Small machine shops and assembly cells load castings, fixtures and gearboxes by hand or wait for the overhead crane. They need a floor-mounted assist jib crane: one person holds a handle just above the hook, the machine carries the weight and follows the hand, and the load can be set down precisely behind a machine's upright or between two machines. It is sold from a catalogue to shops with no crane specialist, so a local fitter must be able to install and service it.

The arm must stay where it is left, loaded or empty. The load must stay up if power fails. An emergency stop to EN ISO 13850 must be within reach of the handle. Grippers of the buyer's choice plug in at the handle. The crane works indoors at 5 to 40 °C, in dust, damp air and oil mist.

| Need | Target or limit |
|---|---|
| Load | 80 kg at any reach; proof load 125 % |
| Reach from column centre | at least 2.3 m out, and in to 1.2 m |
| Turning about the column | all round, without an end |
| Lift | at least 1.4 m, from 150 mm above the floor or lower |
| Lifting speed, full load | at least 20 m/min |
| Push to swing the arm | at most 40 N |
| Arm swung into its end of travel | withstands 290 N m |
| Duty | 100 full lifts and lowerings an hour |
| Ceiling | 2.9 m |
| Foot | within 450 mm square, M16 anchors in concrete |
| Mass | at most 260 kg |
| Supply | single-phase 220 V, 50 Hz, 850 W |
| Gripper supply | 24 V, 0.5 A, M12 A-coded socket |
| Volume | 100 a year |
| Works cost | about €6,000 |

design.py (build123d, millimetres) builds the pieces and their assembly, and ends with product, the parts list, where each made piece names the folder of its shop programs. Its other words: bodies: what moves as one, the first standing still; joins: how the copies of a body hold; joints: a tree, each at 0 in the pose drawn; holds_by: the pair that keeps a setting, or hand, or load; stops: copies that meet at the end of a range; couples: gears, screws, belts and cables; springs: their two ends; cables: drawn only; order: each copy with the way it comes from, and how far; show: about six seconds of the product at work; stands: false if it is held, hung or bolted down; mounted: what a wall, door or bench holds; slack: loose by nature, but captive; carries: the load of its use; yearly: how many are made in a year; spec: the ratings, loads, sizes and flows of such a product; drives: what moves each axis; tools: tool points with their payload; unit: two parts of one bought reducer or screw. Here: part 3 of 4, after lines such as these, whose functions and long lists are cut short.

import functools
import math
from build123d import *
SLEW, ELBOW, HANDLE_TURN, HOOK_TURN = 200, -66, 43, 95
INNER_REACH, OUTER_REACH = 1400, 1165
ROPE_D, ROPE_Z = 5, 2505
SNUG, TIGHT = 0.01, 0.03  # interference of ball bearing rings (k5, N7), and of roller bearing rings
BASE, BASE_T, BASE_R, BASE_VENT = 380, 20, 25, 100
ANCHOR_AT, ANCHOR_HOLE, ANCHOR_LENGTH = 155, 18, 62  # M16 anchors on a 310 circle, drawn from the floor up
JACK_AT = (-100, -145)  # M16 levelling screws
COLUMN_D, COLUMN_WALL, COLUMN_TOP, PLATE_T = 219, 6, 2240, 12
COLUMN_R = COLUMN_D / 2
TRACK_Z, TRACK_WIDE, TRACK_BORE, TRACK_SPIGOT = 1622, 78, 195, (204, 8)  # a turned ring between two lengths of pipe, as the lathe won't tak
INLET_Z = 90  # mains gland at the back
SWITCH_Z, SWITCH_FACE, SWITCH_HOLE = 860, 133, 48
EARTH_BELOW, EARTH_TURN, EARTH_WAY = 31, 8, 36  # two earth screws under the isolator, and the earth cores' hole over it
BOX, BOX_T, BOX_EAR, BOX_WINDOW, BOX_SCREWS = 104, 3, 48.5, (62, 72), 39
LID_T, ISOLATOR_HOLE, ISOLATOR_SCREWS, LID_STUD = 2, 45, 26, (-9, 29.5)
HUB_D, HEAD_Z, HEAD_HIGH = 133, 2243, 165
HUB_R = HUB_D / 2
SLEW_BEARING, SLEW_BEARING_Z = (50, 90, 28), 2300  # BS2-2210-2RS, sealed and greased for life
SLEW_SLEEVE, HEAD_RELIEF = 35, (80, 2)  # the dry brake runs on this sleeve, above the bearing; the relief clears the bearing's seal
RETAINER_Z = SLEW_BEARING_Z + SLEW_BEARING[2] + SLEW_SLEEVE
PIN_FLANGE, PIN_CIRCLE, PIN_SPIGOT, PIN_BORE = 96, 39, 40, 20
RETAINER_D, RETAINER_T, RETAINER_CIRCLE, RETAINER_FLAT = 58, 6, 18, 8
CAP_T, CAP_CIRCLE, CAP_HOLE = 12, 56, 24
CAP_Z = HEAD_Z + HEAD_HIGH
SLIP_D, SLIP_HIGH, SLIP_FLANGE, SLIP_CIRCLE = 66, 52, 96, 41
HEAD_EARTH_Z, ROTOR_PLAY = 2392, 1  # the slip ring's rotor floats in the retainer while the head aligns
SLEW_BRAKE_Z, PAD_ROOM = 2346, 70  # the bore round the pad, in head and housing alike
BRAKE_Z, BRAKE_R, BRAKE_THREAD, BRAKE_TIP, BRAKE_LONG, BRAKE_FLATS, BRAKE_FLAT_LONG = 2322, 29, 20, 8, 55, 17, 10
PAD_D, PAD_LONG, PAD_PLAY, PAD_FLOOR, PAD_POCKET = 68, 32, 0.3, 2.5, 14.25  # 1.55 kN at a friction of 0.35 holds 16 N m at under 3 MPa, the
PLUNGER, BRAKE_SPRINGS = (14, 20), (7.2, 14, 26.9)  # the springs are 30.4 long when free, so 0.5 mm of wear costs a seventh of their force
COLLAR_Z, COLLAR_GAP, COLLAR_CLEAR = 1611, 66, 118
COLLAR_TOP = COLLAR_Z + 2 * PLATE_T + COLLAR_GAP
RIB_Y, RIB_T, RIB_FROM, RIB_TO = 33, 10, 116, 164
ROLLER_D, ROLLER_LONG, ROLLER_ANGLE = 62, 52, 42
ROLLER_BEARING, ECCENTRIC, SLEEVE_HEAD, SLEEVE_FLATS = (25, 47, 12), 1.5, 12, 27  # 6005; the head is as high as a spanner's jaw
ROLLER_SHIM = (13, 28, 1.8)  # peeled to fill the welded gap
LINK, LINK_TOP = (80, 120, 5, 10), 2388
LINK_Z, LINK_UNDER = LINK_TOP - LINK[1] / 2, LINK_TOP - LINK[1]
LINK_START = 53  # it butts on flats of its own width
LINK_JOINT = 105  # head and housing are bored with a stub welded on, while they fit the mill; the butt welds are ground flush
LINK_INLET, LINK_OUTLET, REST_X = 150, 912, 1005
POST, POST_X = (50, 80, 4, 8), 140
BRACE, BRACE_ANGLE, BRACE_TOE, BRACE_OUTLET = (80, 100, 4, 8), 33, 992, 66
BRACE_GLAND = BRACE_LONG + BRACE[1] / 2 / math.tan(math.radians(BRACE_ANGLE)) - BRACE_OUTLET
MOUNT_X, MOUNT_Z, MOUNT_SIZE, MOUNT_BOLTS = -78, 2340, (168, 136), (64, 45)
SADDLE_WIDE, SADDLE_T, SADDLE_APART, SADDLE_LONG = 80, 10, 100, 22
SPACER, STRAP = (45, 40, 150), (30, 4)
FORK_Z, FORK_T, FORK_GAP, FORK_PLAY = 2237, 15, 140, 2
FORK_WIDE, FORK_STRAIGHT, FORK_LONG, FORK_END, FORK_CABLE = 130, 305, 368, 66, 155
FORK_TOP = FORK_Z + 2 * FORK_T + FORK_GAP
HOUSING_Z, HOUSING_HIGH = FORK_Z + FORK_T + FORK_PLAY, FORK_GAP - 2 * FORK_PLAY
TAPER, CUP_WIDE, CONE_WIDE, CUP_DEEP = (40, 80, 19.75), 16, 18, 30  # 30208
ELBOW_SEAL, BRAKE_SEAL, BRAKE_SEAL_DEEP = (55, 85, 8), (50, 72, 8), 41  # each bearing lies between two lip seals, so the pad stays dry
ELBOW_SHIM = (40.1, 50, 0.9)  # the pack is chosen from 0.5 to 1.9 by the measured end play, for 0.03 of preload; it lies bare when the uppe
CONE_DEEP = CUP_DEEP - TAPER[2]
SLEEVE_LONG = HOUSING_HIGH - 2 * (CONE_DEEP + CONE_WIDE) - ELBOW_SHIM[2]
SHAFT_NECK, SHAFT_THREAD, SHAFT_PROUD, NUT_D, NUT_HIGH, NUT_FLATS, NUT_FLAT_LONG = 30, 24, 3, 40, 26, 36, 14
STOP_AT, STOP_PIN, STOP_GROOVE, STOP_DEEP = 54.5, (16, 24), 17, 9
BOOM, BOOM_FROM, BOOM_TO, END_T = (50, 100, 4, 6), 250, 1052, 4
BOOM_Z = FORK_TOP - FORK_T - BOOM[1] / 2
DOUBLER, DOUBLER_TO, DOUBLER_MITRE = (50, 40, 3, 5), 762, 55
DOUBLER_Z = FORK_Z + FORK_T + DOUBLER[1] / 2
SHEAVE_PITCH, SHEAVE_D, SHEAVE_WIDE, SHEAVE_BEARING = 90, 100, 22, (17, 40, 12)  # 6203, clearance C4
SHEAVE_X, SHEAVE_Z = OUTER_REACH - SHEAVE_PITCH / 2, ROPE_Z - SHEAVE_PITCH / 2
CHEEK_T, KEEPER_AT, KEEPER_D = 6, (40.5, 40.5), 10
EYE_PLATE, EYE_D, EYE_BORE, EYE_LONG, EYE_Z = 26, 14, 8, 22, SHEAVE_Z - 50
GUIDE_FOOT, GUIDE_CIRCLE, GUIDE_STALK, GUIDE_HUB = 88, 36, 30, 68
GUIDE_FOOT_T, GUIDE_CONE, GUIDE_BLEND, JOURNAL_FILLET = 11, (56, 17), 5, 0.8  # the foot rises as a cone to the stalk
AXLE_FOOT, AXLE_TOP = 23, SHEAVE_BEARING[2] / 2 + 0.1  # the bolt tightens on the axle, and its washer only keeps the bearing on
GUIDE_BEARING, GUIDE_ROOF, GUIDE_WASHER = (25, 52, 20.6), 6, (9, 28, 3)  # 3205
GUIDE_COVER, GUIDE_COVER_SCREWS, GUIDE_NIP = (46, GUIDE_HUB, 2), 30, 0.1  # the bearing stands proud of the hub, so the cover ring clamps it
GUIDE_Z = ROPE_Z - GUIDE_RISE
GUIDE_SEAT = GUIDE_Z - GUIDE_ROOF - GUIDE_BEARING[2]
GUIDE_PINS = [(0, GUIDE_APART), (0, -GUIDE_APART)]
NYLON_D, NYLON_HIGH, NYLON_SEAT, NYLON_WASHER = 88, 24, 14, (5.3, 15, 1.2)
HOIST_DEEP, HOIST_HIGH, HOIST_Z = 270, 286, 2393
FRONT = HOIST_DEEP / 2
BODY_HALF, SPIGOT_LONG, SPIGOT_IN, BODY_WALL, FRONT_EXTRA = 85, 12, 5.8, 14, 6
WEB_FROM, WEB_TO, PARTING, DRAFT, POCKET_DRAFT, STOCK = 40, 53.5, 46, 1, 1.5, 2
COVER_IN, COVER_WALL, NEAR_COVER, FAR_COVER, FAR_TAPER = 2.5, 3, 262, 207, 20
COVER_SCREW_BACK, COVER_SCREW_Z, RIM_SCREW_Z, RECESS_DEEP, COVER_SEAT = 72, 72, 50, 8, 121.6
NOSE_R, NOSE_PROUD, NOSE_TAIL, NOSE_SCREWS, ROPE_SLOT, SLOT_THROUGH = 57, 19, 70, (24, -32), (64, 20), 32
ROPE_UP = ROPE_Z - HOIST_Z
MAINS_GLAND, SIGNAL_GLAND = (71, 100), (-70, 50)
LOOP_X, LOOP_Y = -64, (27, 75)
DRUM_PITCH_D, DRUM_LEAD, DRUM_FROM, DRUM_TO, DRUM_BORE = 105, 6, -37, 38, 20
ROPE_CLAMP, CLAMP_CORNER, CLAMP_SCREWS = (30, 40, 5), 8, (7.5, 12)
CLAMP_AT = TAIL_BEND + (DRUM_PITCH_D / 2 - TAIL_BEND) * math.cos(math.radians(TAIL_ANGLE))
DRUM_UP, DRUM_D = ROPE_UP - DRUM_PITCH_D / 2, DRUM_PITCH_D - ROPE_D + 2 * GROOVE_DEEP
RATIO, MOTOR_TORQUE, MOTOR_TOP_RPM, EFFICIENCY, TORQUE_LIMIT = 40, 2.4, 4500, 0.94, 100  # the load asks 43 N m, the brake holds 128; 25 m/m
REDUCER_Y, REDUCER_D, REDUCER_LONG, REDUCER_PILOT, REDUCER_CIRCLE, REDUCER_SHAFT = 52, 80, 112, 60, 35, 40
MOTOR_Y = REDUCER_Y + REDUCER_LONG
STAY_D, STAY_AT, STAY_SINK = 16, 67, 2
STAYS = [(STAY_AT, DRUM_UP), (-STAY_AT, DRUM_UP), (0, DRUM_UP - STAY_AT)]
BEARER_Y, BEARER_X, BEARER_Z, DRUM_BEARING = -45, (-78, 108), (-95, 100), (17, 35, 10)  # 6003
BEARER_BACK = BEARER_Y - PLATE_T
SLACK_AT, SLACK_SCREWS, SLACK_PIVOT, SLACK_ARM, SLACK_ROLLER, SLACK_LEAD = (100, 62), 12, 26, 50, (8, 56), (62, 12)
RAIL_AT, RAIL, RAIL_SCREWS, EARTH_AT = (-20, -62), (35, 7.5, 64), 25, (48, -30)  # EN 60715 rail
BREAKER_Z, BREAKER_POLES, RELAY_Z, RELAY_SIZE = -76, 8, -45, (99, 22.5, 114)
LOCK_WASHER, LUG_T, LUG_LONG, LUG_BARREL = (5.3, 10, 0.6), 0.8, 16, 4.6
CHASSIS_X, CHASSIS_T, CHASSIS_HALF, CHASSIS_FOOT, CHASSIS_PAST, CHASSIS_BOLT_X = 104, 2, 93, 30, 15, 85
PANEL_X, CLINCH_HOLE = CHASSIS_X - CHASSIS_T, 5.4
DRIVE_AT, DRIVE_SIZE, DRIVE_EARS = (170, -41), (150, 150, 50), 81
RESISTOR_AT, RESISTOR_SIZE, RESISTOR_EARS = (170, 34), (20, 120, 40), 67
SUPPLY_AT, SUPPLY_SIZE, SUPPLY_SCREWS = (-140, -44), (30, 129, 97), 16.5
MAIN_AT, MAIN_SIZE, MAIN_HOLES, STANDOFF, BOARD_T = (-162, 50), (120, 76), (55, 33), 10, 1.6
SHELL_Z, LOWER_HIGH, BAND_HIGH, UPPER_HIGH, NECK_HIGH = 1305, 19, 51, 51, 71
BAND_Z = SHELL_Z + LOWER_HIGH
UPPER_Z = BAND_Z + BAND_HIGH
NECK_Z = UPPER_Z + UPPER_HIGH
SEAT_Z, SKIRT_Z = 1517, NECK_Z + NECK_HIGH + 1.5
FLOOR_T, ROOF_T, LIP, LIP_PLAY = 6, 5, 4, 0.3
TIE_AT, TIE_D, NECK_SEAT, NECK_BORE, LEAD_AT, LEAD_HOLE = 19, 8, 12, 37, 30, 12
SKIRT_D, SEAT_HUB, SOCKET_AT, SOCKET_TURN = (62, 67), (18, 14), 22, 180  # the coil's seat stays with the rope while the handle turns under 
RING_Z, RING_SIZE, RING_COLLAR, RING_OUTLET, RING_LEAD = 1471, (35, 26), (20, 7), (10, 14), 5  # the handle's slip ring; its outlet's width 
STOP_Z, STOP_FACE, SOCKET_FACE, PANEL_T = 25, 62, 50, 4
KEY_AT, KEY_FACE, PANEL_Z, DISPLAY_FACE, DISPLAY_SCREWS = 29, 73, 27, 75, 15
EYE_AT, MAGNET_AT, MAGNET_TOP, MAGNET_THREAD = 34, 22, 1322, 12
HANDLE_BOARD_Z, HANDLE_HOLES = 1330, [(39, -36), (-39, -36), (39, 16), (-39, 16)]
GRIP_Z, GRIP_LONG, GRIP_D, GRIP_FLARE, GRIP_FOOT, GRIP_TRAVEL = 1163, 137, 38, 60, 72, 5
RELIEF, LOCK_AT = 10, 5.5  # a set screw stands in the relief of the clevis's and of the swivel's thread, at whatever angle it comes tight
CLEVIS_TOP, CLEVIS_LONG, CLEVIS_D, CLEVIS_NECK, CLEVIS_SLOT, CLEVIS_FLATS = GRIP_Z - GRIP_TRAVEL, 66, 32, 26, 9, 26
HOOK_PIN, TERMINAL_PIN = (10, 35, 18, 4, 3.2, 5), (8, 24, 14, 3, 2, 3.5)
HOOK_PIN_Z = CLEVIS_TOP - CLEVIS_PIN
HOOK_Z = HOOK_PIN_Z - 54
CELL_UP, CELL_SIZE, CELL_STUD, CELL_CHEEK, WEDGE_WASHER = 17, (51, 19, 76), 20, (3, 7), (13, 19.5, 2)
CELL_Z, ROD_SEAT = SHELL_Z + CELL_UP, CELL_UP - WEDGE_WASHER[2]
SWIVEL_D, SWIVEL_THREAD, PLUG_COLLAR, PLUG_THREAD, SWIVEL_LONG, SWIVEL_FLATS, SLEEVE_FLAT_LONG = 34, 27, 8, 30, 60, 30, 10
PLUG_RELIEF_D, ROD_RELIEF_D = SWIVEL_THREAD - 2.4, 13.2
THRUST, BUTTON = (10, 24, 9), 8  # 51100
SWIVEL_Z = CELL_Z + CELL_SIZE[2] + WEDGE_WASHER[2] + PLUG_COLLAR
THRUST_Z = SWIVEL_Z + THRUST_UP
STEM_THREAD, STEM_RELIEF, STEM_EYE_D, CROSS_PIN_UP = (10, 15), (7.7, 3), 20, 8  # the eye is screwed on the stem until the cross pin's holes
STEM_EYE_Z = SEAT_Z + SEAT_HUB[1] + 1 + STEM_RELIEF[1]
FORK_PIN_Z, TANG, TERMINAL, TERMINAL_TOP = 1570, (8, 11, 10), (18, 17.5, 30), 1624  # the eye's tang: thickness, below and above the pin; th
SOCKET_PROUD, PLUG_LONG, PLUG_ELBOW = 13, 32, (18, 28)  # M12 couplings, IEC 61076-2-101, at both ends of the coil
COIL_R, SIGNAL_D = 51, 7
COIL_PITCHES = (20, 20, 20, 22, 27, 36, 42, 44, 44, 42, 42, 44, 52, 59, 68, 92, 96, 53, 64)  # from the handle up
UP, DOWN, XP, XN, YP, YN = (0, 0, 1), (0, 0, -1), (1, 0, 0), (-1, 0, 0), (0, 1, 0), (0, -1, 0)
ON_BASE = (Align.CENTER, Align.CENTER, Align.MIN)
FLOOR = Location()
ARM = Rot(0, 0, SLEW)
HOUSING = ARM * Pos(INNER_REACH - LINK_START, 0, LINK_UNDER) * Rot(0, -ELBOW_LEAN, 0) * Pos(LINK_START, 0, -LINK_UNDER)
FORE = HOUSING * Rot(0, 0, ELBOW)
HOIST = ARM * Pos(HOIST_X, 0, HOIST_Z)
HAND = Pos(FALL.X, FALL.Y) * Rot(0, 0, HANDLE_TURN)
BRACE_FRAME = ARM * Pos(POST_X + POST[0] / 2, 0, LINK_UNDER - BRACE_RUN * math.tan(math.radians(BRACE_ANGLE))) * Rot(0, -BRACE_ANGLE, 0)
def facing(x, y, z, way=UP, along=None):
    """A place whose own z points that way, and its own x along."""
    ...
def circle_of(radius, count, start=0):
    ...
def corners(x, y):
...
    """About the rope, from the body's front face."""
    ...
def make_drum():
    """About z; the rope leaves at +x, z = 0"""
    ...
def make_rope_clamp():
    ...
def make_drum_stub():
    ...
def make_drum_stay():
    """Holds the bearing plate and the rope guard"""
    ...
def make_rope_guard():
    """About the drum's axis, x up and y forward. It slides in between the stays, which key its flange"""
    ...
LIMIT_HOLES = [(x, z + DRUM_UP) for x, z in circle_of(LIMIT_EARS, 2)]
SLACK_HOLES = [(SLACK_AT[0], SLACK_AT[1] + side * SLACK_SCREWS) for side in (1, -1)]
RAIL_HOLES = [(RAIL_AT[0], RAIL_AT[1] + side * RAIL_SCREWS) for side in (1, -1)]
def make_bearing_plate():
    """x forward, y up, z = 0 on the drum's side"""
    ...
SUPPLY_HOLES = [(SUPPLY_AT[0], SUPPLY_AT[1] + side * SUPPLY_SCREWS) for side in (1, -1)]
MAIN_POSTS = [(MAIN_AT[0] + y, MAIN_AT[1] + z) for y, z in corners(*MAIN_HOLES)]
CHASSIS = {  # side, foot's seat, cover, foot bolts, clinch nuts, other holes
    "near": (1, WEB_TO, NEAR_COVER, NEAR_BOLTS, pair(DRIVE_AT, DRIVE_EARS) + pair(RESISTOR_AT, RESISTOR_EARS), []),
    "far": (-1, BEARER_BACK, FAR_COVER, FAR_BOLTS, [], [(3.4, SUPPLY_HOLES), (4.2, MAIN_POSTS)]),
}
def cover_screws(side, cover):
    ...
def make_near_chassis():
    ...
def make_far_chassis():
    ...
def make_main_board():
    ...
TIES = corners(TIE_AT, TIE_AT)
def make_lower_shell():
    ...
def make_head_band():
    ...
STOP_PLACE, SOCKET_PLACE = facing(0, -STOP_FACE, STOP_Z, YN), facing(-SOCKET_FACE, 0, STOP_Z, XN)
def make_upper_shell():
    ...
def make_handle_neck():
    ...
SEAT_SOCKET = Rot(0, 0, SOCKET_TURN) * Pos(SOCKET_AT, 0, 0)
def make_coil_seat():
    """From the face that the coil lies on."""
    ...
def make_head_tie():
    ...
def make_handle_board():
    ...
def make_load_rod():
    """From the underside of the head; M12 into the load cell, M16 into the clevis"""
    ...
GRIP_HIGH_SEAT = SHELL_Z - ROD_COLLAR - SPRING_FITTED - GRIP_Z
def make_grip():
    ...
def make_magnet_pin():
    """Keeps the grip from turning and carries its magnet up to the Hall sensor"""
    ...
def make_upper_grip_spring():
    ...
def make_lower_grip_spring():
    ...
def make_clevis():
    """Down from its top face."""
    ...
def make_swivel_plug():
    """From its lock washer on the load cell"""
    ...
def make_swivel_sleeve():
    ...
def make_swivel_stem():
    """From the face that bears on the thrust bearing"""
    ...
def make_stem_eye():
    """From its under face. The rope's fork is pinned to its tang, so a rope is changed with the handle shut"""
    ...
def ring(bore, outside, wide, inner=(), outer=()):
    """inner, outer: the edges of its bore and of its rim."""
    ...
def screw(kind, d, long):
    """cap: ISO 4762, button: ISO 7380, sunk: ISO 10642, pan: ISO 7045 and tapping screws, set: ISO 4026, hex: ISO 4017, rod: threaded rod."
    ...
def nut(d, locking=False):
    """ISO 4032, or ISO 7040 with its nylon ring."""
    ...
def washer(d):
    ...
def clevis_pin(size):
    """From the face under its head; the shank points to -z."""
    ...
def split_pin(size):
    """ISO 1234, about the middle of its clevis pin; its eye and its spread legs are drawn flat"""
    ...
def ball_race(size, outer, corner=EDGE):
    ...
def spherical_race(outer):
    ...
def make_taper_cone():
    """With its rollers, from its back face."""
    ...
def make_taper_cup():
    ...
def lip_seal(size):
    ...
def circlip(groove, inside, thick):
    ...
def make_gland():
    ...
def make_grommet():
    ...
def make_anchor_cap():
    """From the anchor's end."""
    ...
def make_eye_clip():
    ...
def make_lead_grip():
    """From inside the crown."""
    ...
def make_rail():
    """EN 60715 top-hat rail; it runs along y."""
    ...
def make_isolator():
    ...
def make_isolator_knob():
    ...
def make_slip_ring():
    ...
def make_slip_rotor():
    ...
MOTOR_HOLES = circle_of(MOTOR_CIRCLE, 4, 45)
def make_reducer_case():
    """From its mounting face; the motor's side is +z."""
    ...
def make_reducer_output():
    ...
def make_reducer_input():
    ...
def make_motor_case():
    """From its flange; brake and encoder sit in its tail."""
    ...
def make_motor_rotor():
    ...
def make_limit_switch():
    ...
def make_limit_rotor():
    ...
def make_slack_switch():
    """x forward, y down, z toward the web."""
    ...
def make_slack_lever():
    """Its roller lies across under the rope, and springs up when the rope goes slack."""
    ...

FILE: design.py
def make_earth_lug():
    with BuildPart() as lug:
        with BuildSketch():
            Circle(LOCK_WASHER[1] / 2)
            Rectangle(LUG_LONG, 4, align=(Align.MIN, Align.CENTER))
            Circle(LOCK_WASHER[0] / 2, mode=Mode.SUBTRACT)
        extrude(amount=LUG_T)
        with Locations(facing(LUG_LONG / 2, 0, LUG_BARREL / 2, XP)):
            Cylinder(LUG_BARREL / 2, LUG_LONG / 2, align=ON_BASE)
    return lug.part


def make_clinch_nut():
    return panel_part((2, -0.9), (CLINCH_HOLE / 2, -0.9), (CLINCH_HOLE / 2, 0), (3.95, 0), (3.95, 2), (2, 2))


def eared_box(size, ears, corner=2):
    """A unit that stands on z = 0, with a fixing ear at each end of x."""
    with BuildPart() as unit:
        with BuildSketch():
            RectangleRounded(2 * ears + 12, min(size[1], 30), 3)
        extrude(amount=2)
        with BuildSketch():
            RectangleRounded(size[0], size[1], corner)
        extrude(amount=size[2])
        add(bores(on_top(circle_of(ears, 2), 2), 4.5, 3), mode=Mode.SUBTRACT)
    return unit.part


def make_servo_drive():
    with BuildPart() as drive:
        add(eared_box((DRIVE_SIZE[1], DRIVE_SIZE[2], DRIVE_SIZE[0] - 10), DRIVE_EARS))
        with Locations([(x, 0, DRIVE_SIZE[0] - 10) for x in (-60, -30, 0, 30, 60)]):  # terminals
            Box(22, 16, 10, align=ON_BASE)
    return drive.part


def make_brake_resistor():
    return eared_box((RESISTOR_SIZE[1], RESISTOR_SIZE[2], RESISTOR_SIZE[0]), RESISTOR_EARS)

def rail_unit(*blocks):
    """From the face of its rail; blocks: long, wide, high."""
    half = RAIL[0] / 2
    with BuildPart() as case:
        with Locations((0, 0, -5)):
            for block in blocks:
                Box(*block, align=ON_BASE)
        claw = [(half + 0.1, 0), (half + 0.1, -1.05), (half - 0.6, -1.05), (half + 0.6, -5)]
        extrude(outline(claw + [(-x, z) for x, z in claw[::-1]], Plane.XZ), 20, both=True, mode=Mode.SUBTRACT)
    return case.part


def make_breaker():
    """Two modules wide."""
    return rail_unit((80, 36, 50), (45, 36, 66), (8, 30, 74))


def make_safety_relay():
    long, wide, high = RELAY_SIZE
    return rail_unit((long, wide, high - 20), (long / 2, wide, high))


def make_power_supply():
    with BuildPart() as supply:
        Box(SUPPLY_SIZE[1], SUPPLY_SIZE[2], SUPPLY_SIZE[0], align=ON_BASE)
        add(bores([facing(0, y, 0, DOWN) for y in (SUPPLY_SCREWS, -SUPPLY_SCREWS)], 3, 4, point=False), mode=Mode.SUBTRACT)
    return supply.part


def make_load_cell():
    wide, thick, high = CELL_SIZE
    with BuildPart() as cell:
        Box(wide, thick, high, align=ON_BASE)
        with Locations((-6, 0, 23), (6, 0, high - 23)):
            Box(wide - 12, thick, 4, mode=Mode.SUBTRACT)
        add(bores([Pos(0, 0, high), facing(0, 0, 0, DOWN)], 12, 21, point=False), mode=Mode.SUBTRACT)
    return cell.part


def make_rope_terminal():
    """Swaged on the rope; from its pin, which runs along y."""
    wide, across, high = TERMINAL
    with BuildPart() as terminal:
        with BuildSketch(Plane.XZ):
            with Locations((0, -TANG[2])):
                RectangleRounded(wide, high, 3, align=(Align.CENTER, Align.MIN))
        extrude(amount=across / 2, both=True)
        revolve(lathed((0, TANG[2] + 2), (ROPE_D, TANG[2] + 2), (ROPE_D, TERMINAL_TOP - FORK_PIN_Z, -2), (0, TERMINAL_TOP - FORK_PIN_Z)), Axis.Z)
        Box(wide, TANG[0] + 0.4, 2 * TANG[2] + 2, mode=Mode.SUBTRACT)
        add(bores([facing(0, across / 2, 0, YP)], TERMINAL_PIN[0] + 0.1, across + 1), mode=Mode.SUBTRACT)
    return terminal.part


def make_handle_slip_ring():
    """Its outlet points to +x."""
    (d, high), (wide, up) = RING_SIZE, RING_OUTLET
    with BuildPart() as case:
        revolve(lathed((7.1, 0), (d / 2, 0, EDGE), (d / 2, high, EDGE), (7.1, high), (7.1, high - 4.9), (11.1, high - 4.9), (11.1, 4.9), (7.1, 4.9)), Axis.Z)
        with Locations((d / 2 - 2, 0, up)):
            Box(12, wide, wide, align=(Align.MIN, Align.CENTER, Align.CENTER))
    return case.part


RING_SCREW = facing(RING_COLLAR[0] / 2, 0, RING_SIZE[1] + 0.2 + RING_COLLAR[1] / 2, XP)


def make_handle_slip_rotor():
    bore, high, collar = THRUST[0] / 2 + 0.02, RING_SIZE[1], RING_COLLAR[0] / 2
    top = high + 0.2 + RING_COLLAR[1]
    with BuildPart() as rotor:
        revolve(lathed((bore, 0, EDGE), (7, 0), (7, 5), (11, 5), (11, high - 5), (7, high - 5), (7, high + 0.2), (collar, high + 0.2), (collar, top), (bore, top)), Axis.Z)
        add(bores([RING_SCREW], 4, collar - 2, point=False), mode=Mode.SUBTRACT)
    return rotor.part


@functools.cache
def make_coil_socket():
    """Screwed in from the front."""
    with BuildPart() as socket:
        revolve(lathed((0, -8), (8, -8, EDGE), (8, 0), (7.5, 0), (7.5, SOCKET_PROUD, EDGE), (6, SOCKET_PROUD), (6, SOCKET_PROUD - 8), (0, SOCKET_PROUD - 8)), Axis.Z)
        with BuildSketch():
            RegularPolygon(9, 6, major_radius=False)
        extrude(amount=4)
    return socket.part


def m12_plug(long):
    """From its socket's face."""
    return panel_part((0, -7), (6, -7, EDGE), (6, 0), (7.5, 0, EDGE), (7.5, 9), (7, 9), (7, long, -2), (0, long))


def make_coil_plug():
    """Angled; its lead leaves toward -y."""
    up, out = PLUG_ELBOW
    with BuildPart() as plug:
        add(m12_plug(up + 8))
        with Locations(facing(0, 0, up, YN)):
            Cone(6, 4.5, out, align=ON_BASE)
    return plug.part


def panel_part(*profile):
    with BuildPart() as part:
        revolve(lathed(*profile), Axis.Z)
    return part.part


@functools.cache
def panel_nut(d, flats, high):
    with BuildPart() as part:
        with BuildSketch():
            RegularPolygon(flats / 2, 6, major_radius=False)
            Circle(d / 2, mode=Mode.SUBTRACT)
        extrude(amount=high)
    return part.part


def make_stop_button():
    """Its contact block clips on after the nut is tight."""
    return panel_part((0, -30), (7, -30), (7, -14), (8, -14), (8, 0), (10.5, 0), (10.5, 3), (8, 3), (8, 7), (13.5, 7), (13.5, 15, 4), (0, 16))


def make_tool_socket():
    return panel_part((0, -14), (8, -14), (8, 0), (11, 0), (11, 4, -1), (7, 4), (7, 7), (5, 7), (5, 2), (0, 2))


@functools.cache
def make_key():
    return panel_part((0, -18), (5, -18), (5, -10), (6, -10), (6, 0), (7.5, 0), (7.5, 2, -0.8), (5, 2), (5, 3, 0.5), (0, 3))


def make_hand_sensor():
    return panel_part((0, -20), (4, -20), (4, -1.6), (5, -1.6), (5, 0), (0, 0))


def make_display():
    with BuildPart() as display:
        Box(36, 24, 2, align=ON_BASE)
        Box(22, 16, 10, align=(Align.CENTER, Align.CENTER, Align.MAX))
        add(bores(on_top(circle_of(DISPLAY_SCREWS, 2), 2), 2.4, 3), mode=Mode.SUBTRACT)
    return display.part


def make_hook_eye():
    """About the clevis pin, which runs along y."""
    socket, crown = HOOK_Z - HOOK_PIN_Z, HOOK_PIN[0] / 2 + 4.02
    with BuildPart() as eye:
        with BuildLine(Plane.XZ) as bail:
            FilletPolyline((-9, socket + 8), (-15, socket + 20), (-15, crown), (15, crown), (15, socket + 20), (9, socket + 8), radius=14)
        with BuildSketch(Plane(bail.line @ 0, z_dir=bail.line % 0)):
            Circle(4)
        sweep(path=bail.line)
        with Locations((0, 0, socket)):
            Cylinder(13.5, 12, align=ON_BASE)
        revolve(lathed((0, socket), (5.1, socket), (5.1, socket + 12), (7.5, socket + 12), (7.5, socket + 20), (0, socket + 20)), Axis.Z, mode=Mode.SUBTRACT)
    return eye.part


def make_hook():
    """Down from the swivel's face, in the xz plane, with its latch."""
    rows = [((0, -8), -90, 7, 7), ((-10, -26), -130, 7, 6), ((-23, -50), -95, 8.5, 6.5), ((-16, -69), -45, 9.5, 7), ((0, -76), 0, 9.5, 7), ((17, -69), 48, 7.5, 6), ((24, -54), 82, 5.5, 5), ((26, -40), 75, 3, 3)]  # centre, heading, half depth, half width
    with BuildPart() as hook:
        for (x, z), heading, deep, wide in rows:
            with BuildSketch(Plane((x, 0, z), x_dir=YP, z_dir=(math.cos(math.radians(heading)), 0, math.sin(math.radians(heading))))):
                Ellipse(wide, deep)
        loft()
        revolve(lathed((0, -13), (9, -13, -3), (9, -0.1), (5, -0.1), (5, 12.05), (7, 12.05), (7, 18, -1), (0, 18)), Axis.Z)
        extrude(outline([(3, -10), (6, -8), (25.5, -42), (23, -44)], Plane.XZ), 2, both=True)
    return hook.part


COIL_TAIL = -60  # where the lead leaves the coil's seat, on the handle
COIL_END = (HANDLE_TURN - SLEW - ELBOW + COIL_TAIL) % 360
PLUG_X = BOOM_TO + END_T + SOCKET_PROUD - OUTER_REACH


def make_coil():
    """The retractile lead about the rope, in the outer link's directions; its own weight opens the upper turns."""
    foot, count = SEAT_Z + SIGNAL_D / 2 + 0.3, len(COIL_PITCHES)
    points = [(PLUG_X + PLUG_LONG + 4, 0, BOOM_Z), (-40, -9, BOOM_Z - 5), (-21, -28, BOOM_Z + 2), (4, -42, BOOM_Z + 19), (34, -33, BOOM_Z + 37)]
    plumb = (FORE * Pos(OUTER_REACH, 0, 0)).inverse() * HAND * Rot(0, 0, SLEW + ELBOW - HANDLE_TURN)
    for step in range(round((count - 1 + COIL_END / 360) * 12), -1, -1):
        turn, twelfths = divmod(step, 12)
        angle = math.radians(COIL_END - 30 * step)
        points.append((plumb * Pos(COIL_R * math.cos(angle), COIL_R * math.sin(angle), foot + sum(COIL_PITCHES[:turn]) + COIL_PITCHES[turn] * twelfths / 12)).position)
    start, wound = (PLUG_X + PLUG_LONG - 4, 0, BOOM_Z), (-math.sin(math.radians(COIL_END)), math.cos(math.radians(COIL_END)), 0)
    path = Edge.make_spline([Vector(p) for p in points], [Vector(XP), Vector(wound)], scale=False)
    parts = [Edge.make_line(start, points[0]), *(path.trim(k / count, (k + 1) / count) for k in range(count))]
    with BuildPart() as coil:
        with BuildSketch(Plane(start, z_dir=XP)):
            Circle(SIGNAL_D / 2)
        sweep(path=Wire(parts))
        add(facing(PLUG_X, 0, BOOM_Z, XP) * m12_plug(PLUG_LONG))
    return coil.part


# ================================================================ places
SWITCH = facing(0, -SWITCH_FACE, SWITCH_Z, YN)
BRAKES = [ARM * facing(0, -BRAKE_R, SLEW_BRAKE_Z, YN), HOUSING * facing(BRAKE_R, 0, BRAKE_Z, XP)]
ROLLER_PLACES = [ARM * Pos(0, 0, COLLAR_Z + PLATE_T) * place for place in ROLLERS]
ROLLER_RACES = [place * Pos(0, 0, SLEEVE_HEAD + z) for place in ROLLER_PLACES for z in (0, ROLLER_LONG - ROLLER_BEARING[2])]
MOUNT = ARM * facing(MOUNT_X, 0, MOUNT_Z, XP)
HOUSING_ENDS = [Pos(0, 0, HOUSING_Z), facing(0, 0, HOUSING_Z + HOUSING_HIGH, DOWN)]
SHEAVE = FORE * facing(SHEAVE_X, 0, SHEAVE_Z, YN)
GUIDE = FORE * Rot(0, 0, -ELBOW / 2)
GUIDE_PLACES = [GUIDE * Pos(x, y, ROPE_Z) for x, y in GUIDE_PINS]
SHEAVES = [SHEAVE, *(place * Rot(180, 0, 0) for place in GUIDE_PLACES)]
REST = ARM * Pos(REST_X, 0, LINK_TOP)
SPACERS = ARM * Pos(MOUNT_X - PLATE_T - SPACER[0] / 2, 0, MOUNT_Z)
STRAP_PLACE = SPACERS * facing(0, 0, -SPACER[2] / 2, DOWN)
DRUM = HOIST * facing(0, 0, DRUM_UP, YP, UP)
CLAMP = DRUM * facing(CLAMP_AT, 0, DRUM_FROM, DOWN)
REDUCER, MOTOR = DRUM * Pos(0, 0, REDUCER_Y), DRUM * Pos(0, 0, MOTOR_Y)
BEARER = HOIST * facing(0, BEARER_Y, 0, YN)
SLACK = HOIST * facing(SLACK_AT[0], BEARER_Y, SLACK_AT[1], YP)
LID_EARTH = SWITCH * facing(*LID_STUD, 0, DOWN)
EARTHS = [COLUMN_EARTHS[0], BEARER * Pos(*EARTH_AT, PLATE_T) * Rot(0, 0, -90), ARM * facing(0, -HUB_R, HEAD_EARTH_Z, YN, UP), COLUMN_EARTHS[1], LID_EARTH]
COVER_SCREWS = [at for side, _, cover, *_ in CHASSIS.values() for at in cover_screws(side, cover)]
CLINCHED = [HOIST * facing(CHASSIS_X, y, z, XP) for y, z in CHASSIS["near"][4]] + [HOIST * facing(PANEL_X, y, z, XN) for y, z in COVER_SCREWS]
CLINCHED += [SWITCH * facing(x, y, -BOX_T, DOWN) for x, y in corners(BOX_SCREWS, BOX_SCREWS)]
COVERS = [HOIST * Pos(0, BODY_HALF, 0), HOIST * Rot(180, 0, 0) * Pos(0, BODY_HALF, 0)]
MAIN = HOIST * facing(CHASSIS_X - STANDOFF, *MAIN_AT, XN)
ROOT_GLAND_PLACE = FORE * facing(BOOM_FROM - END_T, 0, BOOM_Z, XN)
BRACE_GLAND_PLACE = BRACE_FRAME * facing(BRACE_GLAND, 0, -BRACE[1] / 2, DOWN)
GLANDS = [
    facing(0, COLUMN_R, INLET_Z, YP), HOIST * facing(FRONT, *MAINS_GLAND, XP), HOIST * facing(FRONT, *SIGNAL_GLAND, XP), BRACE_GLAND_PLACE,
    FORE * facing(FORK_CABLE, 0, FORK_Z, DOWN), ROOT_GLAND_PLACE,
]
GROMMETS = [ARM * Pos(LINK_INLET, 0, LINK_TOP), *(HOIST * facing(LOOP_X, y, -HOIST_HIGH / 2 + 0.3, DOWN) for y in LOOP_Y), facing(0, -COLUMN_R, SWITCH_Z + EARTH_WAY, YN)]
SHELL, BAND, UPPER = HAND * Pos(0, 0, SHELL_Z), HAND * Pos(0, 0, BAND_Z), HAND * Pos(0, 0, UPPER_Z)
SEAT, RING, FORK_PIN = HAND * Pos(0, 0, SEAT_Z), HAND * Pos(0, 0, RING_Z), HAND * Pos(0, 0, FORK_PIN_Z)
PINNED = {  # the pin, the face under its head, and the width of its fork
    "Terminal": (TERMINAL_PIN, FORK_PIN * facing(0, -TERMINAL[1] / 2, 0, YN), TERMINAL[1]),
    "Hook": (HOOK_PIN, HAND * facing(0, -CLEVIS_FLATS / 2, HOOK_PIN_Z, YN), CLEVIS_FLATS),
}
PIN_WASHERS = {name: place * facing(0, 0, -wide, DOWN) for name, (_, place, wide) in PINNED.items()}
SPLIT_PINS = {name: place * facing(0, 0, size[5] - size[1], XP) for name, (size, place, _) in PINNED.items()}
COIL_SOCKETS = [FORE * facing(BOOM_TO + END_T, 0, BOOM_Z, XP), SEAT * SEAT_SOCKET]
COIL_PLUG = COIL_SOCKETS[1] * Pos(0, 0, SOCKET_PROUD)
KEYS = [BAND * facing(side * KEY_AT, -KEY_FACE, PANEL_Z, YN) for side in (1, -1)]
BEHIND = facing(0, 0, -PANEL_T, DOWN)
DISPLAY = BAND * facing(0, -DISPLAY_FACE, PANEL_Z, YN)

if __name__ == "__main__":
    assembly = Compound(children=[
        FLOOR * make_base_plate(),  # Base plate-1
        *[Pos(x, y, ANCHOR_LENGTH) * screw("rod", 16, ANCHOR_LENGTH) for x, y in quarter_turns(ANCHOR_AT, 0)],  # Anchor
        *[Pos(x, y, BASE_T) * washer(16) for x, y in quarter_turns(ANCHOR_AT, 0)],  # Anchor washer
        *[Pos(x, y, BASE_T + 3) * nut(16) for x, y in quarter_turns(ANCHOR_AT, 0)],  # Anchor nut
        *[Pos(x, y, ANCHOR_LENGTH) * make_anchor_cap() for x, y in quarter_turns(ANCHOR_AT, 0)],  # Anchor cap
        *[Pos(x, y, BASE_T) * screw("set", 16, BASE_T) for x, y in quarter_turns(*JACK_AT)],  # Levelling screw
        Pos(0, 0, BASE_T) * make_column(),  # Column-1
        *[Rot(0, 0, 45 + 90 * k) * facing(COLUMN_R, PLATE_T / 2, BASE_T, YN) * make_gusset() for k in range(4)],  # Gusset
        Pos(0, 0, TRACK_Z) * make_track_band(),  # Track band-1
        Pos(0, 0, TRACK_Z + TRACK_WIDE) * make_upper_column(),  # Upper column-1
        Pos(0, 0, COLUMN_TOP - PLATE_T) * make_column_cap(),  # Column cap-1
        facing(0, -SWITCH_FACE, SWITCH_Z, YP) * make_switch_box(),  # Switch box-1
        SWITCH * make_switch_lid(),  # Switch lid-1
        *[SWITCH * Pos(x, y, LID_T) * screw("button", 4, 8) for x, y in corners(BOX_SCREWS, BOX_SCREWS)],  # Lid screw
        SWITCH * Pos(0, 0, LID_T) * make_isolator(),  # Isolator-1
        SWITCH * Pos(0, 0, LID_T) * make_isolator_knob(),  # Isolator knob-1
        *[SWITCH * Pos(x, y, LID_T + 6) * screw("button", 4, 12) for x, y in corners(ISOLATOR_SCREWS, ISOLATOR_SCREWS)],  # Isolator screw
        *[SWITCH * facing(x, y, 0, DOWN) * nut(4) for x, y in corners(ISOLATOR_SCREWS, ISOLATOR_SCREWS)],  # Isolator nut
        *[place * ring(*LOCK_WASHER) for place in EARTHS],  # Earth lock washer
        *[place * Pos(0, 0, LOCK_WASHER[2]) * make_earth_lug() for place in EARTHS],  # Earth lug
        *[place * Pos(0, 0, LOCK_WASHER[2] + LUG_T) * screw("cap", 5, 10) for place in EARTHS[:4]],  # Earth screw
        LID_EARTH * Pos(0, 0, -LID_T) * panel_part((0, 0), (2.5, 0), (2.5, 10, -0.6), (0, 10)),  # Earth stud-1
        LID_EARTH * Pos(0, 0, LOCK_WASHER[2] + LUG_T) * nut(5),  # Earth nut-1
        *[place * make_gland() for place in GLANDS],  # Cable gland
        *[place * make_grommet() for place in GROMMETS],  # Grommet
        Pos(0, 0, COLUMN_TOP) * make_pivot_pin(),  # Pivot pin-1
        *[Pos(x, y, COLUMN_TOP + PLATE_T) * screw("cap", 8, 25) for x, y in circle_of(PIN_CIRCLE, 6)],  # Pivot screw
        Pos(0, 0, SLEW_BEARING_Z) * spherical_race(False),  # Slew bearing inner-1
        Pos(0, 0, SLEW_BEARING_Z) * spherical_race(True),  # Slew bearing outer-1
        Pos(0, 0, SLEW_BEARING_Z - 3.05) * circlip(93.4, 82, 3),  # Slew circlip-1
        Pos(0, 0, RETAINER_Z - SLEW_SLEEVE) * make_slew_sleeve(),  # Slew sleeve-1
        Pos(0, 0, RETAINER_Z) * make_bearing_retainer(),  # Bearing retainer-1
        *[Pos(x, y, RETAINER_Z + RETAINER_T) * screw("cap", 6, 16) for x, y in circle_of(RETAINER_CIRCLE, 3, 60)],  # Retainer screw
        ARM * Pos(0, 0, HEAD_Z) * make_slew_head(),  # Slew head-1
        ARM * Pos(0, 0, CAP_Z) * make_head_cap(),  # Head cap-1
        *[ARM * Pos(x, y, CAP_Z + CAP_T) * screw("sunk", 6, 20) for x, y in circle_of(CAP_CIRCLE, 4, 45)],  # Head screw
        ARM * Pos(0, 0, CAP_Z + CAP_T) * make_slip_ring(),  # Slip ring-1
        Pos(0, 0, CAP_Z + CAP_T) * make_slip_rotor(),  # Slip ring rotor-1
        *[ARM * Pos(x, y, CAP_Z + CAP_T + 5) * screw("cap", 5, 16) for x, y in circle_of(SLIP_CIRCLE + 4, 4)],  # Slip ring screw
        *[place * facing(0, 0, -BRAKE_R - PAD_PLAY / 2, YP, UP) * make_friction_pad() for place in BRAKES],  # Friction pad
        *[place * Pos(0, 0, PAD_FLOOR) * panel_part((0, 0), (PLUNGER[0] / 2, 0, -0.3), (PLUNGER[0] / 2, PLUNGER[1], -0.3), (0, PLUNGER[1])) for place in BRAKES],  # Friction plunger
        *[place * Pos(0, 0, PAD_FLOOR + PLUNGER[1]) * ring(*BRAKE_SPRINGS) for place in BRAKES],  # Friction spring
        *[place * Pos(0, 0, BRAKE_TIP) * make_friction_screw() for place in BRAKES],  # Friction screw
        *[place * Pos(0, 0, HUB_R - BRAKE_R) * panel_nut(BRAKE_THREAD, 30, 10) for place in BRAKES],  # Jam nut
        ARM * Pos(0, 0, LINK_Z) * make_inner_link(),  # Inner link-1
        ARM * Pos(LINK_START, 0, LINK_Z) * make_link_stub(),  # Link stub-1
        ARM * Pos(INNER_REACH - LINK_JOINT, 0, LINK_Z) * make_elbow_stub(),  # Elbow stub-1
        ARM * Pos(POST_X, 0, COLLAR_TOP) * make_post(),  # Post-1
        BRACE_FRAME * make_brace(),  # Brace-1
        ARM * Pos(0, 0, COLLAR_TOP - PLATE_T) * make_collar_top(),  # Collar top-1
        ARM * Pos(0, 0, COLLAR_Z) * make_collar_bottom(),  # Collar bottom-1
        *[ARM * facing(RIB_FROM, side * RIB_Y + RIB_T / 2, COLLAR_Z + PLATE_T, YN) * make_collar_rib() for side in (1, -1)],  # Collar rib
        *[place * make_eccentric_sleeve() for place in ROLLER_PLACES],  # Eccentric sleeve
        *[place * Pos(0, 0, SLEEVE_HEAD) * make_collar_roller() for place in ROLLER_PLACES],  # Collar roller
        *[place * ball_race(ROLLER_BEARING, False) for place in ROLLER_RACES],  # Roller bearing inner
        *[place * ball_race(ROLLER_BEARING, True) for place in ROLLER_RACES],  # Roller bearing outer
        *[ARM * Pos(x, y, COLLAR_TOP - PLATE_T - ROLLER_SHIM[2]) * ring(*ROLLER_SHIM) for x, y in ROLLER_BOLTS],  # Roller shim
        *[place * Pos(0, 0, SLEEVE_HEAD + ROLLER_BEARING[2]) * make_roller_spacer() for place in ROLLER_PLACES],  # Roller spacer
        *[ARM * Pos(x, y, COLLAR_TOP) * screw("hex", 12, 90) for x, y in ROLLER_BOLTS],  # Roller bolt
        *[ARM * Pos(0, 0, MOUNT_Z + side * SADDLE_APART / 2 - SADDLE_T / 2) * make_hoist_saddle() for side in (1, -1)],  # Hoist saddle
        MOUNT * Pos(0, 0, -PLATE_T) * make_hoist_plate(),  # Hoist plate-1
        *[SPACERS * Pos(0, side * MOUNT_BOLTS[0], 0) * make_hoist_spacer() for side in (1, -1)],  # Hoist spacer
        STRAP_PLACE * make_spacer_strap(),  # Spacer strap-1
        *[STRAP_PLACE * Pos(0, side * MOUNT_BOLTS[0], STRAP[1]) * screw("button", 6, 12) for side in (1, -1)],  # Strap screw
        *[MOUNT * Pos(u, v, 20) * screw("rod", 12, 95) for u, v in corners(*MOUNT_BOLTS)],  # Hoist stud
        *[MOUNT * Pos(u, v, 0) * washer(12) for u, v in corners(*MOUNT_BOLTS)],  # Hoist washer
        *[MOUNT * Pos(u, v, 2.5) * nut(12, True) for u, v in corners(*MOUNT_BOLTS)],  # Hoist nut
        HOUSING * Pos(0, 0, HOUSING_Z) * make_elbow_housing(),  # Elbow housing-1
        *[HOUSING * end * Pos(0, 0, CONE_DEEP) * make_taper_cup() for end in HOUSING_ENDS],  # Elbow bearing cup
        *[HOUSING * end * Pos(0, 0, CONE_DEEP) * make_taper_cone() for end in HOUSING_ENDS],  # Elbow bearing cone
        *[HOUSING * end * lip_seal(ELBOW_SEAL) for end in HOUSING_ENDS],  # Elbow seal
        FORE * Pos(0, 0, FORK_Z + FORK_T) * make_elbow_spacer(),  # Elbow spacer-1
        *[HOUSING * end * facing(0, 0, BRAKE_SEAL_DEEP, DOWN) * lip_seal(BRAKE_SEAL) for end in HOUSING_ENDS],  # Brake seal
        FORE * Pos(0, 0, HOUSING_Z + CONE_DEEP + CONE_WIDE) * make_brake_sleeve(),  # Brake sleeve-1
        FORE * Pos(0, 0, HOUSING_Z + CONE_DEEP + CONE_WIDE + SLEEVE_LONG) * ring(*ELBOW_SHIM),  # Elbow shim-1
        FORE * Pos(0, 0, FORK_Z) * make_elbow_shaft(),  # Elbow shaft-1
        FORE * Pos(0, 0, FORK_Z) * Rot(0, 0, -90) * make_elbow_nut(),  # Elbow nut-1
        FORE * facing(0, -SHAFT_THREAD / 2 - 8, FORK_Z - NUT_HIGH / 2, YN) * screw("set", 5, 8),  # Nut lock screw-1
        FORE * facing(STOP_AT, 0, FORK_TOP, DOWN) * ring(6, STOP_PIN[0] + TIGHT, STOP_PIN[1], outer=(EDGE,)),  # Stop pin-1
        FORE * Pos(0, 0, FORK_Z) * make_lower_fork(),  # Lower fork-1
        FORE * Pos(0, 0, FORK_TOP - FORK_T) * make_upper_fork(),  # Upper fork-1
        FORE * Pos(BOOM_FROM, 0, BOOM_Z) * make_outer_link(),  # Outer link-1
        FORE * Pos(BOOM_FROM, 0, DOUBLER_Z) * make_doubler(),  # Doubler-1
        FORE * facing(BOOM_FROM - END_T, 0, BOOM_Z - ROOT_GLAND, XP) * make_root_plate(),  # Root plate-1
        FORE * facing(BOOM_TO, 0, BOOM_Z, XP) * make_tip_plate(),  # Tip plate-1
        FORE * Pos(DOUBLER_TO, 0, DOUBLER_Z) * Rot(0, DOUBLER_MITRE, 0) * facing(0, 0, -2, XP) * make_doubler_plate(),  # Doubler plate-1
        *[SHEAVE * Pos(0, 0, z) * make_cheek() for z in (-AXLE_GRIP / 2, BOOM[0] / 2)],  # Cheek
        FORE * Pos(OUTER_REACH, 0, EYE_Z) * make_eye_plate(),  # Eye plate-1
        FORE * Pos(OUTER_REACH, 0, EYE_Z + CHEEK_T) * make_rope_eye(),  # Rope eye-1
        FORE * Pos(OUTER_REACH, 0, EYE_Z - 1.6) * Rot(0, 0, 180) * make_eye_clip(),  # Eye clip-1
        SHEAVE * make_sheave(),  # Sheave-1
        *[place * Pos(0, 0, -SHEAVE_BEARING[2] / 2) * ball_race(SHEAVE_BEARING, False) for place in SHEAVES],  # Sheave bearing inner
        *[place * Pos(0, 0, -SHEAVE_BEARING[2] / 2) * ball_race(SHEAVE_BEARING, True) for place in SHEAVES],  # Sheave bearing outer
        *[place * Pos(0, 0, SHEAVE_BEARING[2] / 2 + 0.05) * circlip(42.4, 35, 1.75) for place in SHEAVES],  # Sheave circlip
        *[SHEAVE * Pos(0, 0, z) * make_sheave_spacer() for z in (-BOOM[0] / 2, SHEAVE_BEARING[2] / 2)],  # Sheave spacer
        SHEAVE * Pos(0, 0, -AXLE_GRIP / 2) * make_sheave_axle(),  # Sheave axle-1
        SHEAVE * Pos(0, 0, AXLE_GRIP / 2) * washer(12),  # Axle washer-1
        SHEAVE * Pos(0, 0, AXLE_GRIP / 2 + 2.5) * nut(12, True),  # Axle nut-1

        SHEAVE * facing(*KEEPER_AT, -AXLE_GRIP / 2, DOWN) * screw("button", 6, 70),  # Rope keeper-1
        SHEAVE * Pos(*KEEPER_AT, -BOOM[0] / 2) * make_keeper_sleeve(),  # Keeper sleeve-1
        SHEAVE * Pos(*KEEPER_AT, AXLE_GRIP / 2) * nut(6, True),  # Keeper nut-1
        FORE * Pos(0, 0, FORK_TOP) * make_guide_post(),  # Guide post-1
        *[FORE * Pos(x, y, FORK_TOP + GUIDE_FOOT_T) * screw("sunk", 6, 25) for x, y in circle_of(GUIDE_CIRCLE, 4, 45)],  # Guide screw
        GUIDE * Pos(0, 0, GUIDE_SEAT) * make_guide_hub(),  # Guide hub-1
        FORE * Pos(0, 0, GUIDE_SEAT) * ball_race(GUIDE_BEARING, False, corner=-1),  # Guide bearing inner-1
        GUIDE * Pos(0, 0, GUIDE_SEAT) * ball_race(GUIDE_BEARING, True),  # Guide bearing outer-1
        GUIDE * Pos(0, 0, GUIDE_SEAT - GUIDE_COVER[2]) * make_guide_cover(),  # Guide cover-1
        *[GUIDE * facing(x, y, GUIDE_SEAT - GUIDE_COVER[2], DOWN) * screw("cap", 4, 12) for x, y in GUIDE_COVER_HOLES],  # Guide cover screw
        FORE * Pos(0, 0, GUIDE_Z - GUIDE_ROOF) * ring(*GUIDE_WASHER),  # Hub washer-1
        FORE * Pos(0, 0, GUIDE_Z - GUIDE_ROOF + GUIDE_WASHER[2]) * screw("button", 8, 12),  # Hub screw-1
        *[place * make_guide_axle() for place in GUIDE_PLACES],  # Guide axle
        *[place * make_guide_sheave() for place in SHEAVES[1:]],  # Guide sheave
        *[place * Pos(0, 0, AXLE_TOP) * washer(10) for place in GUIDE_PLACES],  # Guide washer
        *[place * Pos(0, 0, AXLE_TOP + 2) * screw("cap", 10, 35) for place in GUIDE_PLACES],  # Guide bolt
        REST * make_nylon_cap(),  # Nylon cap-1
        REST * Pos(0, 0, NYLON_SEAT) * ring(*NYLON_WASHER),  # Nylon cap washer-1
        REST * Pos(0, 0, NYLON_SEAT + NYLON_WASHER[2]) * screw("cap", 5, 20),  # Nylon cap screw-1
        HOIST * make_hoist_body(),  # Hoist body-1
        REDUCER * make_reducer_case(),  # Reducer-1
        REDUCER * make_reducer_output(),  # Reducer output-1
        REDUCER * make_reducer_input(),  # Reducer input-1
        *[HOIST * facing(x, WEB_FROM + 6, z, YN) * screw("cap", 6, 16) for x, z in REDUCER_HOLES],  # Reducer screw
        MOTOR * make_motor_case(),  # Servo motor-1
        MOTOR * make_motor_rotor(),  # Motor rotor-1
        *[MOTOR * Pos(x, y, 8) * screw("cap", 6, 20) for x, y in MOTOR_HOLES],  # Motor screw
        DRUM * make_drum(),  # Drum-1
        CLAMP * make_rope_clamp(),  # Rope clamp-1
        *[CLAMP * Pos(x, y, ROPE_CLAMP[2] - 0.05) * screw("sunk", 5, 16) for x, y in corners(*CLAMP_SCREWS)],  # Clamp screw
        DRUM * make_drum_stub(),  # Drum stub-1
        DRUM * make_rope_guard(),  # Rope guard-1
        DRUM * Pos(0, 0, BEARER_Y - DRUM_BEARING[2]) * ball_race(DRUM_BEARING, False),  # Drum bearing inner-1
        DRUM * Pos(0, 0, BEARER_Y - DRUM_BEARING[2]) * ball_race(DRUM_BEARING, True),  # Drum bearing outer-1
        *[HOIST * facing(x, WEB_FROM + STAY_SINK, z, YN) * make_drum_stay() for x, z in STAYS],  # Drum stay
        *[HOIST * facing(x, y, z, way) * screw("cap", 8, 25) for y, way in ((WEB_TO - STAY_SINK, YP), (BEARER_BACK, YN)) for x, z in STAYS],  # Stay screw
        BEARER * make_bearing_plate(),  # Bearing plate-1
        HOIST * facing(0, BEARER_BACK, DRUM_UP, YN) * make_limit_switch(),  # Limit switch-1
        HOIST * facing(0, BEARER_BACK, DRUM_UP, YN, UP) * make_limit_rotor(),  # Limit switch rotor-1
        *[BEARER * Pos(x, y, PLATE_T + seat) * screw("cap", 4, 12) for holes, seat in ((LIMIT_HOLES, 4), (RAIL_HOLES, 1)) for x, y in holes],  # Switch screw
        SLACK * make_slack_switch(),  # Slack switch-1
        SLACK * make_slack_lever(),  # Slack lever-1
        *[BEARER * facing(x, y, -16, DOWN) * screw("cap", 4, 25) for x, y in SLACK_HOLES],  # Slack switch screw
        BEARER * Pos(*RAIL_AT, PLATE_T) * make_rail(),  # Breaker rail-1
        BEARER * Pos(RAIL_AT[0], BREAKER_Z, PLATE_T + RAIL[1]) * make_breaker(),  # Breaker-1
        BEARER * Pos(RAIL_AT[0], RELAY_Z, PLATE_T + RAIL[1]) * make_safety_relay(),  # Safety relay-1
        HOIST * make_near_chassis(),  # Near chassis-1
        HOIST * make_far_chassis(),  # Far chassis-1
        *[place * make_clinch_nut() for place in CLINCHED],  # Clinch nut
        *[HOIST * facing(CHASSIS_BOLT_X, seat + side * CHASSIS_T, z, (0, side, 0)) * screw("hex", 6, 12) for side, seat, _, bolts, *_ in CHASSIS.values() for z in bolts],  # Chassis screw
        HOIST * facing(PANEL_X, *DRIVE_AT, XN) * make_servo_drive(),  # Servo drive-1
        HOIST * facing(PANEL_X, *RESISTOR_AT, XN) * make_brake_resistor(),  # Braking resistor-1
        *[HOIST * facing(PANEL_X - 2, y, z, XN) * screw("cap", 4, 8) for y, z in CHASSIS["near"][4]],  # Drive screw
        HOIST * facing(PANEL_X, *SUPPLY_AT, XN) * make_power_supply(),  # Power supply-1
        *[HOIST * facing(CHASSIS_X, y, z, XP) * screw("pan", 3, 5) for y, z in SUPPLY_HOLES],  # Supply screw
        *[HOIST * facing(CHASSIS_X, y, z, XN) * ring(3, 4.2, STANDOFF) for y, z in MAIN_POSTS],  # Standoff
        MAIN * make_main_board(),  # Main board-1
        *[MAIN * Pos(x, y, BOARD_T) * screw("pan", 3, 6) for x, y in corners(*MAIN_HOLES)],  # Board screw
        HOIST * Pos(FRONT, 0, ROPE_UP) * make_rope_nose(),  # Rope nose-1
        *[HOIST * facing(FRONT + NOSE_PROUD - 8, y, z, XP) * screw("cap", 5, 20) for y, z in NOSE_HOLES],  # Nose screw
        COVERS[0] * make_near_cover(),  # Near cover-1
        COVERS[1] * make_far_cover(),  # Far cover-1
        *[HOIST * facing(COVER_SEAT, y, z, XP) * screw("button", 4, 25) for y, z in COVER_SCREWS],  # Cover screw
        *[HOIST * facing(COVER_IN + 0.05 - FRONT, y, z, XN) * screw("button", 4, 8) for y, z in RIM_HOLES],  # Rim screw
        FORE * Pos(OUTER_REACH, 0, 0) * make_coil(),  # Coiled cable-1
        *[place * make_coil_socket() for place in COIL_SOCKETS],  # Coil socket
        COIL_PLUG * make_coil_plug(),  # Coil plug-1
        FORK_PIN * make_rope_terminal(),  # Rope terminal-1
        PINNED["Terminal"][1] * clevis_pin(TERMINAL_PIN),  # Terminal pin-1
        PIN_WASHERS["Terminal"] * washer(TERMINAL_PIN[0]),  # Terminal washer-1
        SPLIT_PINS["Terminal"] * split_pin(TERMINAL_PIN),  # Terminal split pin-1
        HAND * Pos(0, 0, STEM_EYE_Z) * make_stem_eye(),  # Stem eye-1
        HAND * facing(0, -STEM_EYE_D / 2, STEM_EYE_Z + CROSS_PIN_UP, YP) * ring(1.8, 3 + TIGHT, STEM_EYE_D),  # Cross pin-1
        HAND * Pos(0, 0, THRUST_Z) * make_swivel_stem(),  # Swivel stem-1
        SEAT * make_coil_seat(),  # Coil seat-1
        RING * make_handle_slip_ring(),  # Handle slip ring-1
        RING * make_handle_slip_rotor(),  # Handle slip rotor-1
        *[HAND * facing(THRUST[0] / 2 + 4, 0, z, XP) * screw("set", 4, 4) for z in (RING_Z + RING_SCREW.position.Z, SEAT_Z + SEAT_HUB[1] / 2)],  # Stem set screw
        HAND * Pos(0, 0, THRUST_Z) * ring(THRUST[0], THRUST[1] - 0.2, THRUST[2] - 2.55),  # Thrust bearing cage-1
        HAND * Pos(0, 0, THRUST_Z + THRUST[2] - 2.5) * ring(THRUST[0] + 1, THRUST[1], 2.5, outer=(-0.3,)),  # Thrust bearing race-1
        HAND * Pos(0, 0, SWIVEL_Z) * make_swivel_sleeve(),  # Swivel sleeve-1
        HAND * Pos(0, 0, SWIVEL_Z - PLUG_COLLAR) * make_swivel_plug(),  # Swivel plug-1
        HAND * facing(0, PLUG_RELIEF_D / 2 + 4, SWIVEL_Z + LOCK_AT, YP) * screw("set", 4, 4),  # Swivel lock screw-1
        HAND * Pos(0, 0, CELL_Z) * make_load_cell(),  # Load cell-1
        SHELL * make_load_rod(),  # Load rod-1
        *[HAND * Pos(0, 0, z) * ring(*WEDGE_WASHER) for z in (SHELL_Z + ROD_SEAT, CELL_Z + CELL_SIZE[2])],  # Cell washer
        SHELL * make_lower_shell(),  # Lower shell-1
        BAND * make_head_band(),  # Head band-1
        UPPER * make_upper_shell(),  # Upper shell-1
        HAND * Pos(0, 0, NECK_Z) * make_handle_neck(),  # Handle neck-1
        HAND * Pos(LEAD_AT, 0, NECK_Z - ROOF_T) * make_lead_grip(),  # Lead grip-1
        *[SHELL * Pos(x, y, FLOOR_T) * make_head_tie() for x, y in TIES],  # Head tie
        *[SHELL * facing(x, y, 2.4, DOWN) * screw("button", 4, 12) for x, y in TIES],  # Lower tie screw
        *[HAND * Pos(x, y, NECK_Z + NECK_SEAT) * screw("cap", 4, 25) for x, y in TIES],  # Upper tie screw
        HAND * Pos(0, 0, HANDLE_BOARD_Z) * make_handle_board(),  # Handle board-1
        *[HAND * Pos(x, y, HANDLE_BOARD_Z + BOARD_T) * screw("pan", 2.9, 9.5) for x, y in HANDLE_HOLES],  # Handle board screw
        UPPER * STOP_PLACE * make_stop_button(),  # Stop button-1
        UPPER * SOCKET_PLACE * make_tool_socket(),  # Tool socket-1
        *[place * make_key() for place in KEYS],  # Key
        UPPER * STOP_PLACE * BEHIND * panel_nut(16, 18, 3),  # Stop button nut-1
        UPPER * SOCKET_PLACE * BEHIND * panel_nut(16, 18, 3),  # Socket nut-1
        *[place * BEHIND * panel_nut(12, 14, 2) for place in KEYS],  # Key nut
        SHELL * Pos(0, EYE_AT, FLOOR_T) * panel_nut(8, 11, 3),  # Sensor nut-1
        DISPLAY * make_display(),  # Display-1
        *[DISPLAY * Pos(x, y, 2) * screw("pan", 2.2, 6.5) for x, y in circle_of(DISPLAY_SCREWS, 2)],  # Display screw
        SHELL * facing(0, EYE_AT, 0, DOWN) * make_hand_sensor(),  # Hand sensor-1
        HAND * Pos(0, 0, GRIP_Z) * make_grip(),  # Grip-1
        HAND * Pos(0, 0, CLEVIS_TOP) * make_lower_grip_spring(),  # Lower grip spring-1
        HAND * Pos(0, 0, GRIP_Z + GRIP_HIGH_SEAT) * make_upper_grip_spring(),  # Upper grip spring-1
        HAND * Pos(0, -MAGNET_AT, GRIP_Z + GRIP_LONG) * make_magnet_pin(),  # Magnet pin-1
        HAND * Pos(0, -MAGNET_AT, MAGNET_TOP - 3) * panel_part((0, 0), (3, 0), (3, 3), (0, 3)),  # Magnet-1
        HAND * Pos(0, 0, CLEVIS_TOP) * make_clevis(),  # Clevis-1
        HAND * facing(ROD_RELIEF_D / 2 + 6, 0, CLEVIS_TOP - LOCK_AT, XP) * screw("set", 5, 6),  # Clevis lock screw-1
        PINNED["Hook"][1] * clevis_pin(HOOK_PIN),  # Hook pin-1
        PIN_WASHERS["Hook"] * washer(HOOK_PIN[0]),  # Hook washer-1
        SPLIT_PINS["Hook"] * split_pin(HOOK_PIN),  # Hook split pin-1
        HAND * Pos(0, 0, HOOK_PIN_Z) * make_hook_eye(),  # Hook eye-1
        HAND * Pos(0, 0, HOOK_Z) * Rot(0, 0, HOOK_TURN - HANDLE_TURN) * make_hook(),  # Hook-1
    ])


# ================================================================ the product
def spot(frame, x=0, y=0, z=0):
    return [round(v, 3) for v in (frame * Pos(x, y, z)).position]


def way(frame, direction=UP):
    return [round(v, 5) for v in ((frame * Pos(*direction)).position - frame.position).normalized()]


def each(name, last=1, first=1):
    return [f"{name}-{k}" for k in range(first, last + 1)]


def ones(*names):
    return [f"{name}-1" for name in names]


def male(d, pitch, start, end):
    return {"male": True, "d": d, "pitch": pitch, "from": [0, 0, start], "to": [0, 0, end]}


def tapped(d, pitch, places, deep):
    return [{"male": False, "d": d, "pitch": pitch, "from": spot(place), "to": spot(place, z=-deep)} for place in places]


def made(name, material, finish, **more):
    return {name: {"folder": name.lower().replace(" ", "_"), "material": material, "finish": finish, **more}}


def unit(what, finish, grams, material="steel", **more):
    return {"bought": what, "finish": finish, "material": material, "grams": grams, **more}


def put(names, frame=FLOOR, direction=UP, travel=40, **more):
    return {"put": [names] if isinstance(names, str) else names, "from": way(frame, direction), "travel": travel, **more}


def first(*names):
    return {"put": list(names)}


def group(name, *steps):
    return {"group": name, "steps": list(steps)}


def friction_brake(k):
    place = BRAKES[k - 1]
    return [group(f"brake {k}", first(f"Friction screw-{k}"), put(f"Friction spring-{k}", place, DOWN), put(f"Friction plunger-{k}", place, DOWN)), put(f"@brake {k}", place, travel=45), put(f"Jam nut-{k}", place)]


def pinned(name):
    return [put(f"{name} pin-1", HAND, YN, 50), put(f"{name} washer-1", HAND, YP), {"put": [f"{name} split pin-1"], "in_place": "opened"}]


def run(body, frame, *points):
    """Points of a cable on one body: (x, y, z, direction)."""
    return [[body, spot(frame, *p[:3]), way(frame, p[3])] for p in points]


def cable(d, *runs, finish="black rubber"):
    return {"d": d, "finish": finish, "through": [point for part in runs for point in part]}


YELLOW, BLACK, RED = "#f5a80c paint", "#17171c plastic", "#c0281e paint"
S235, S355, C45, ALU, STAINLESS = "mild steel S235", "structural steel S355", "steel C45", "aluminium 6061-T6", "stainless steel 304"
REDUCER_NAME, MOTOR_NAME = f"planetary reducer 80 mm, {RATIO}:1, 110 N m", "AC servo motor 220 V 750 W 3000 rpm, 80 flange, 24 V brake 3.2 N m, absolute encoder"
SLIP_NAME, LIMIT_NAME, HOOK_NAME = "slip ring 3 x 16 A 250 V", "geared limit switch, four cams, positive opening, 24 V", "G80 swivel hook with latch, 500 kg"
ISOLATOR_NAME, SLACK_NAME = "rotary isolator switch 2-pole 20 A 250 V", "low-force limit switch with adjustable roller lever, 0.12 N m, 24 V"
RING_NAME, SLEW_NAME, GUIDE_NAME = "through-bore slip ring 8 x 2 A 24 V, 10 mm bore", "sealed spherical roller bearing BS2-2210-2RS", "double-row ball bearing 3205-2RS"

PIECES = {}
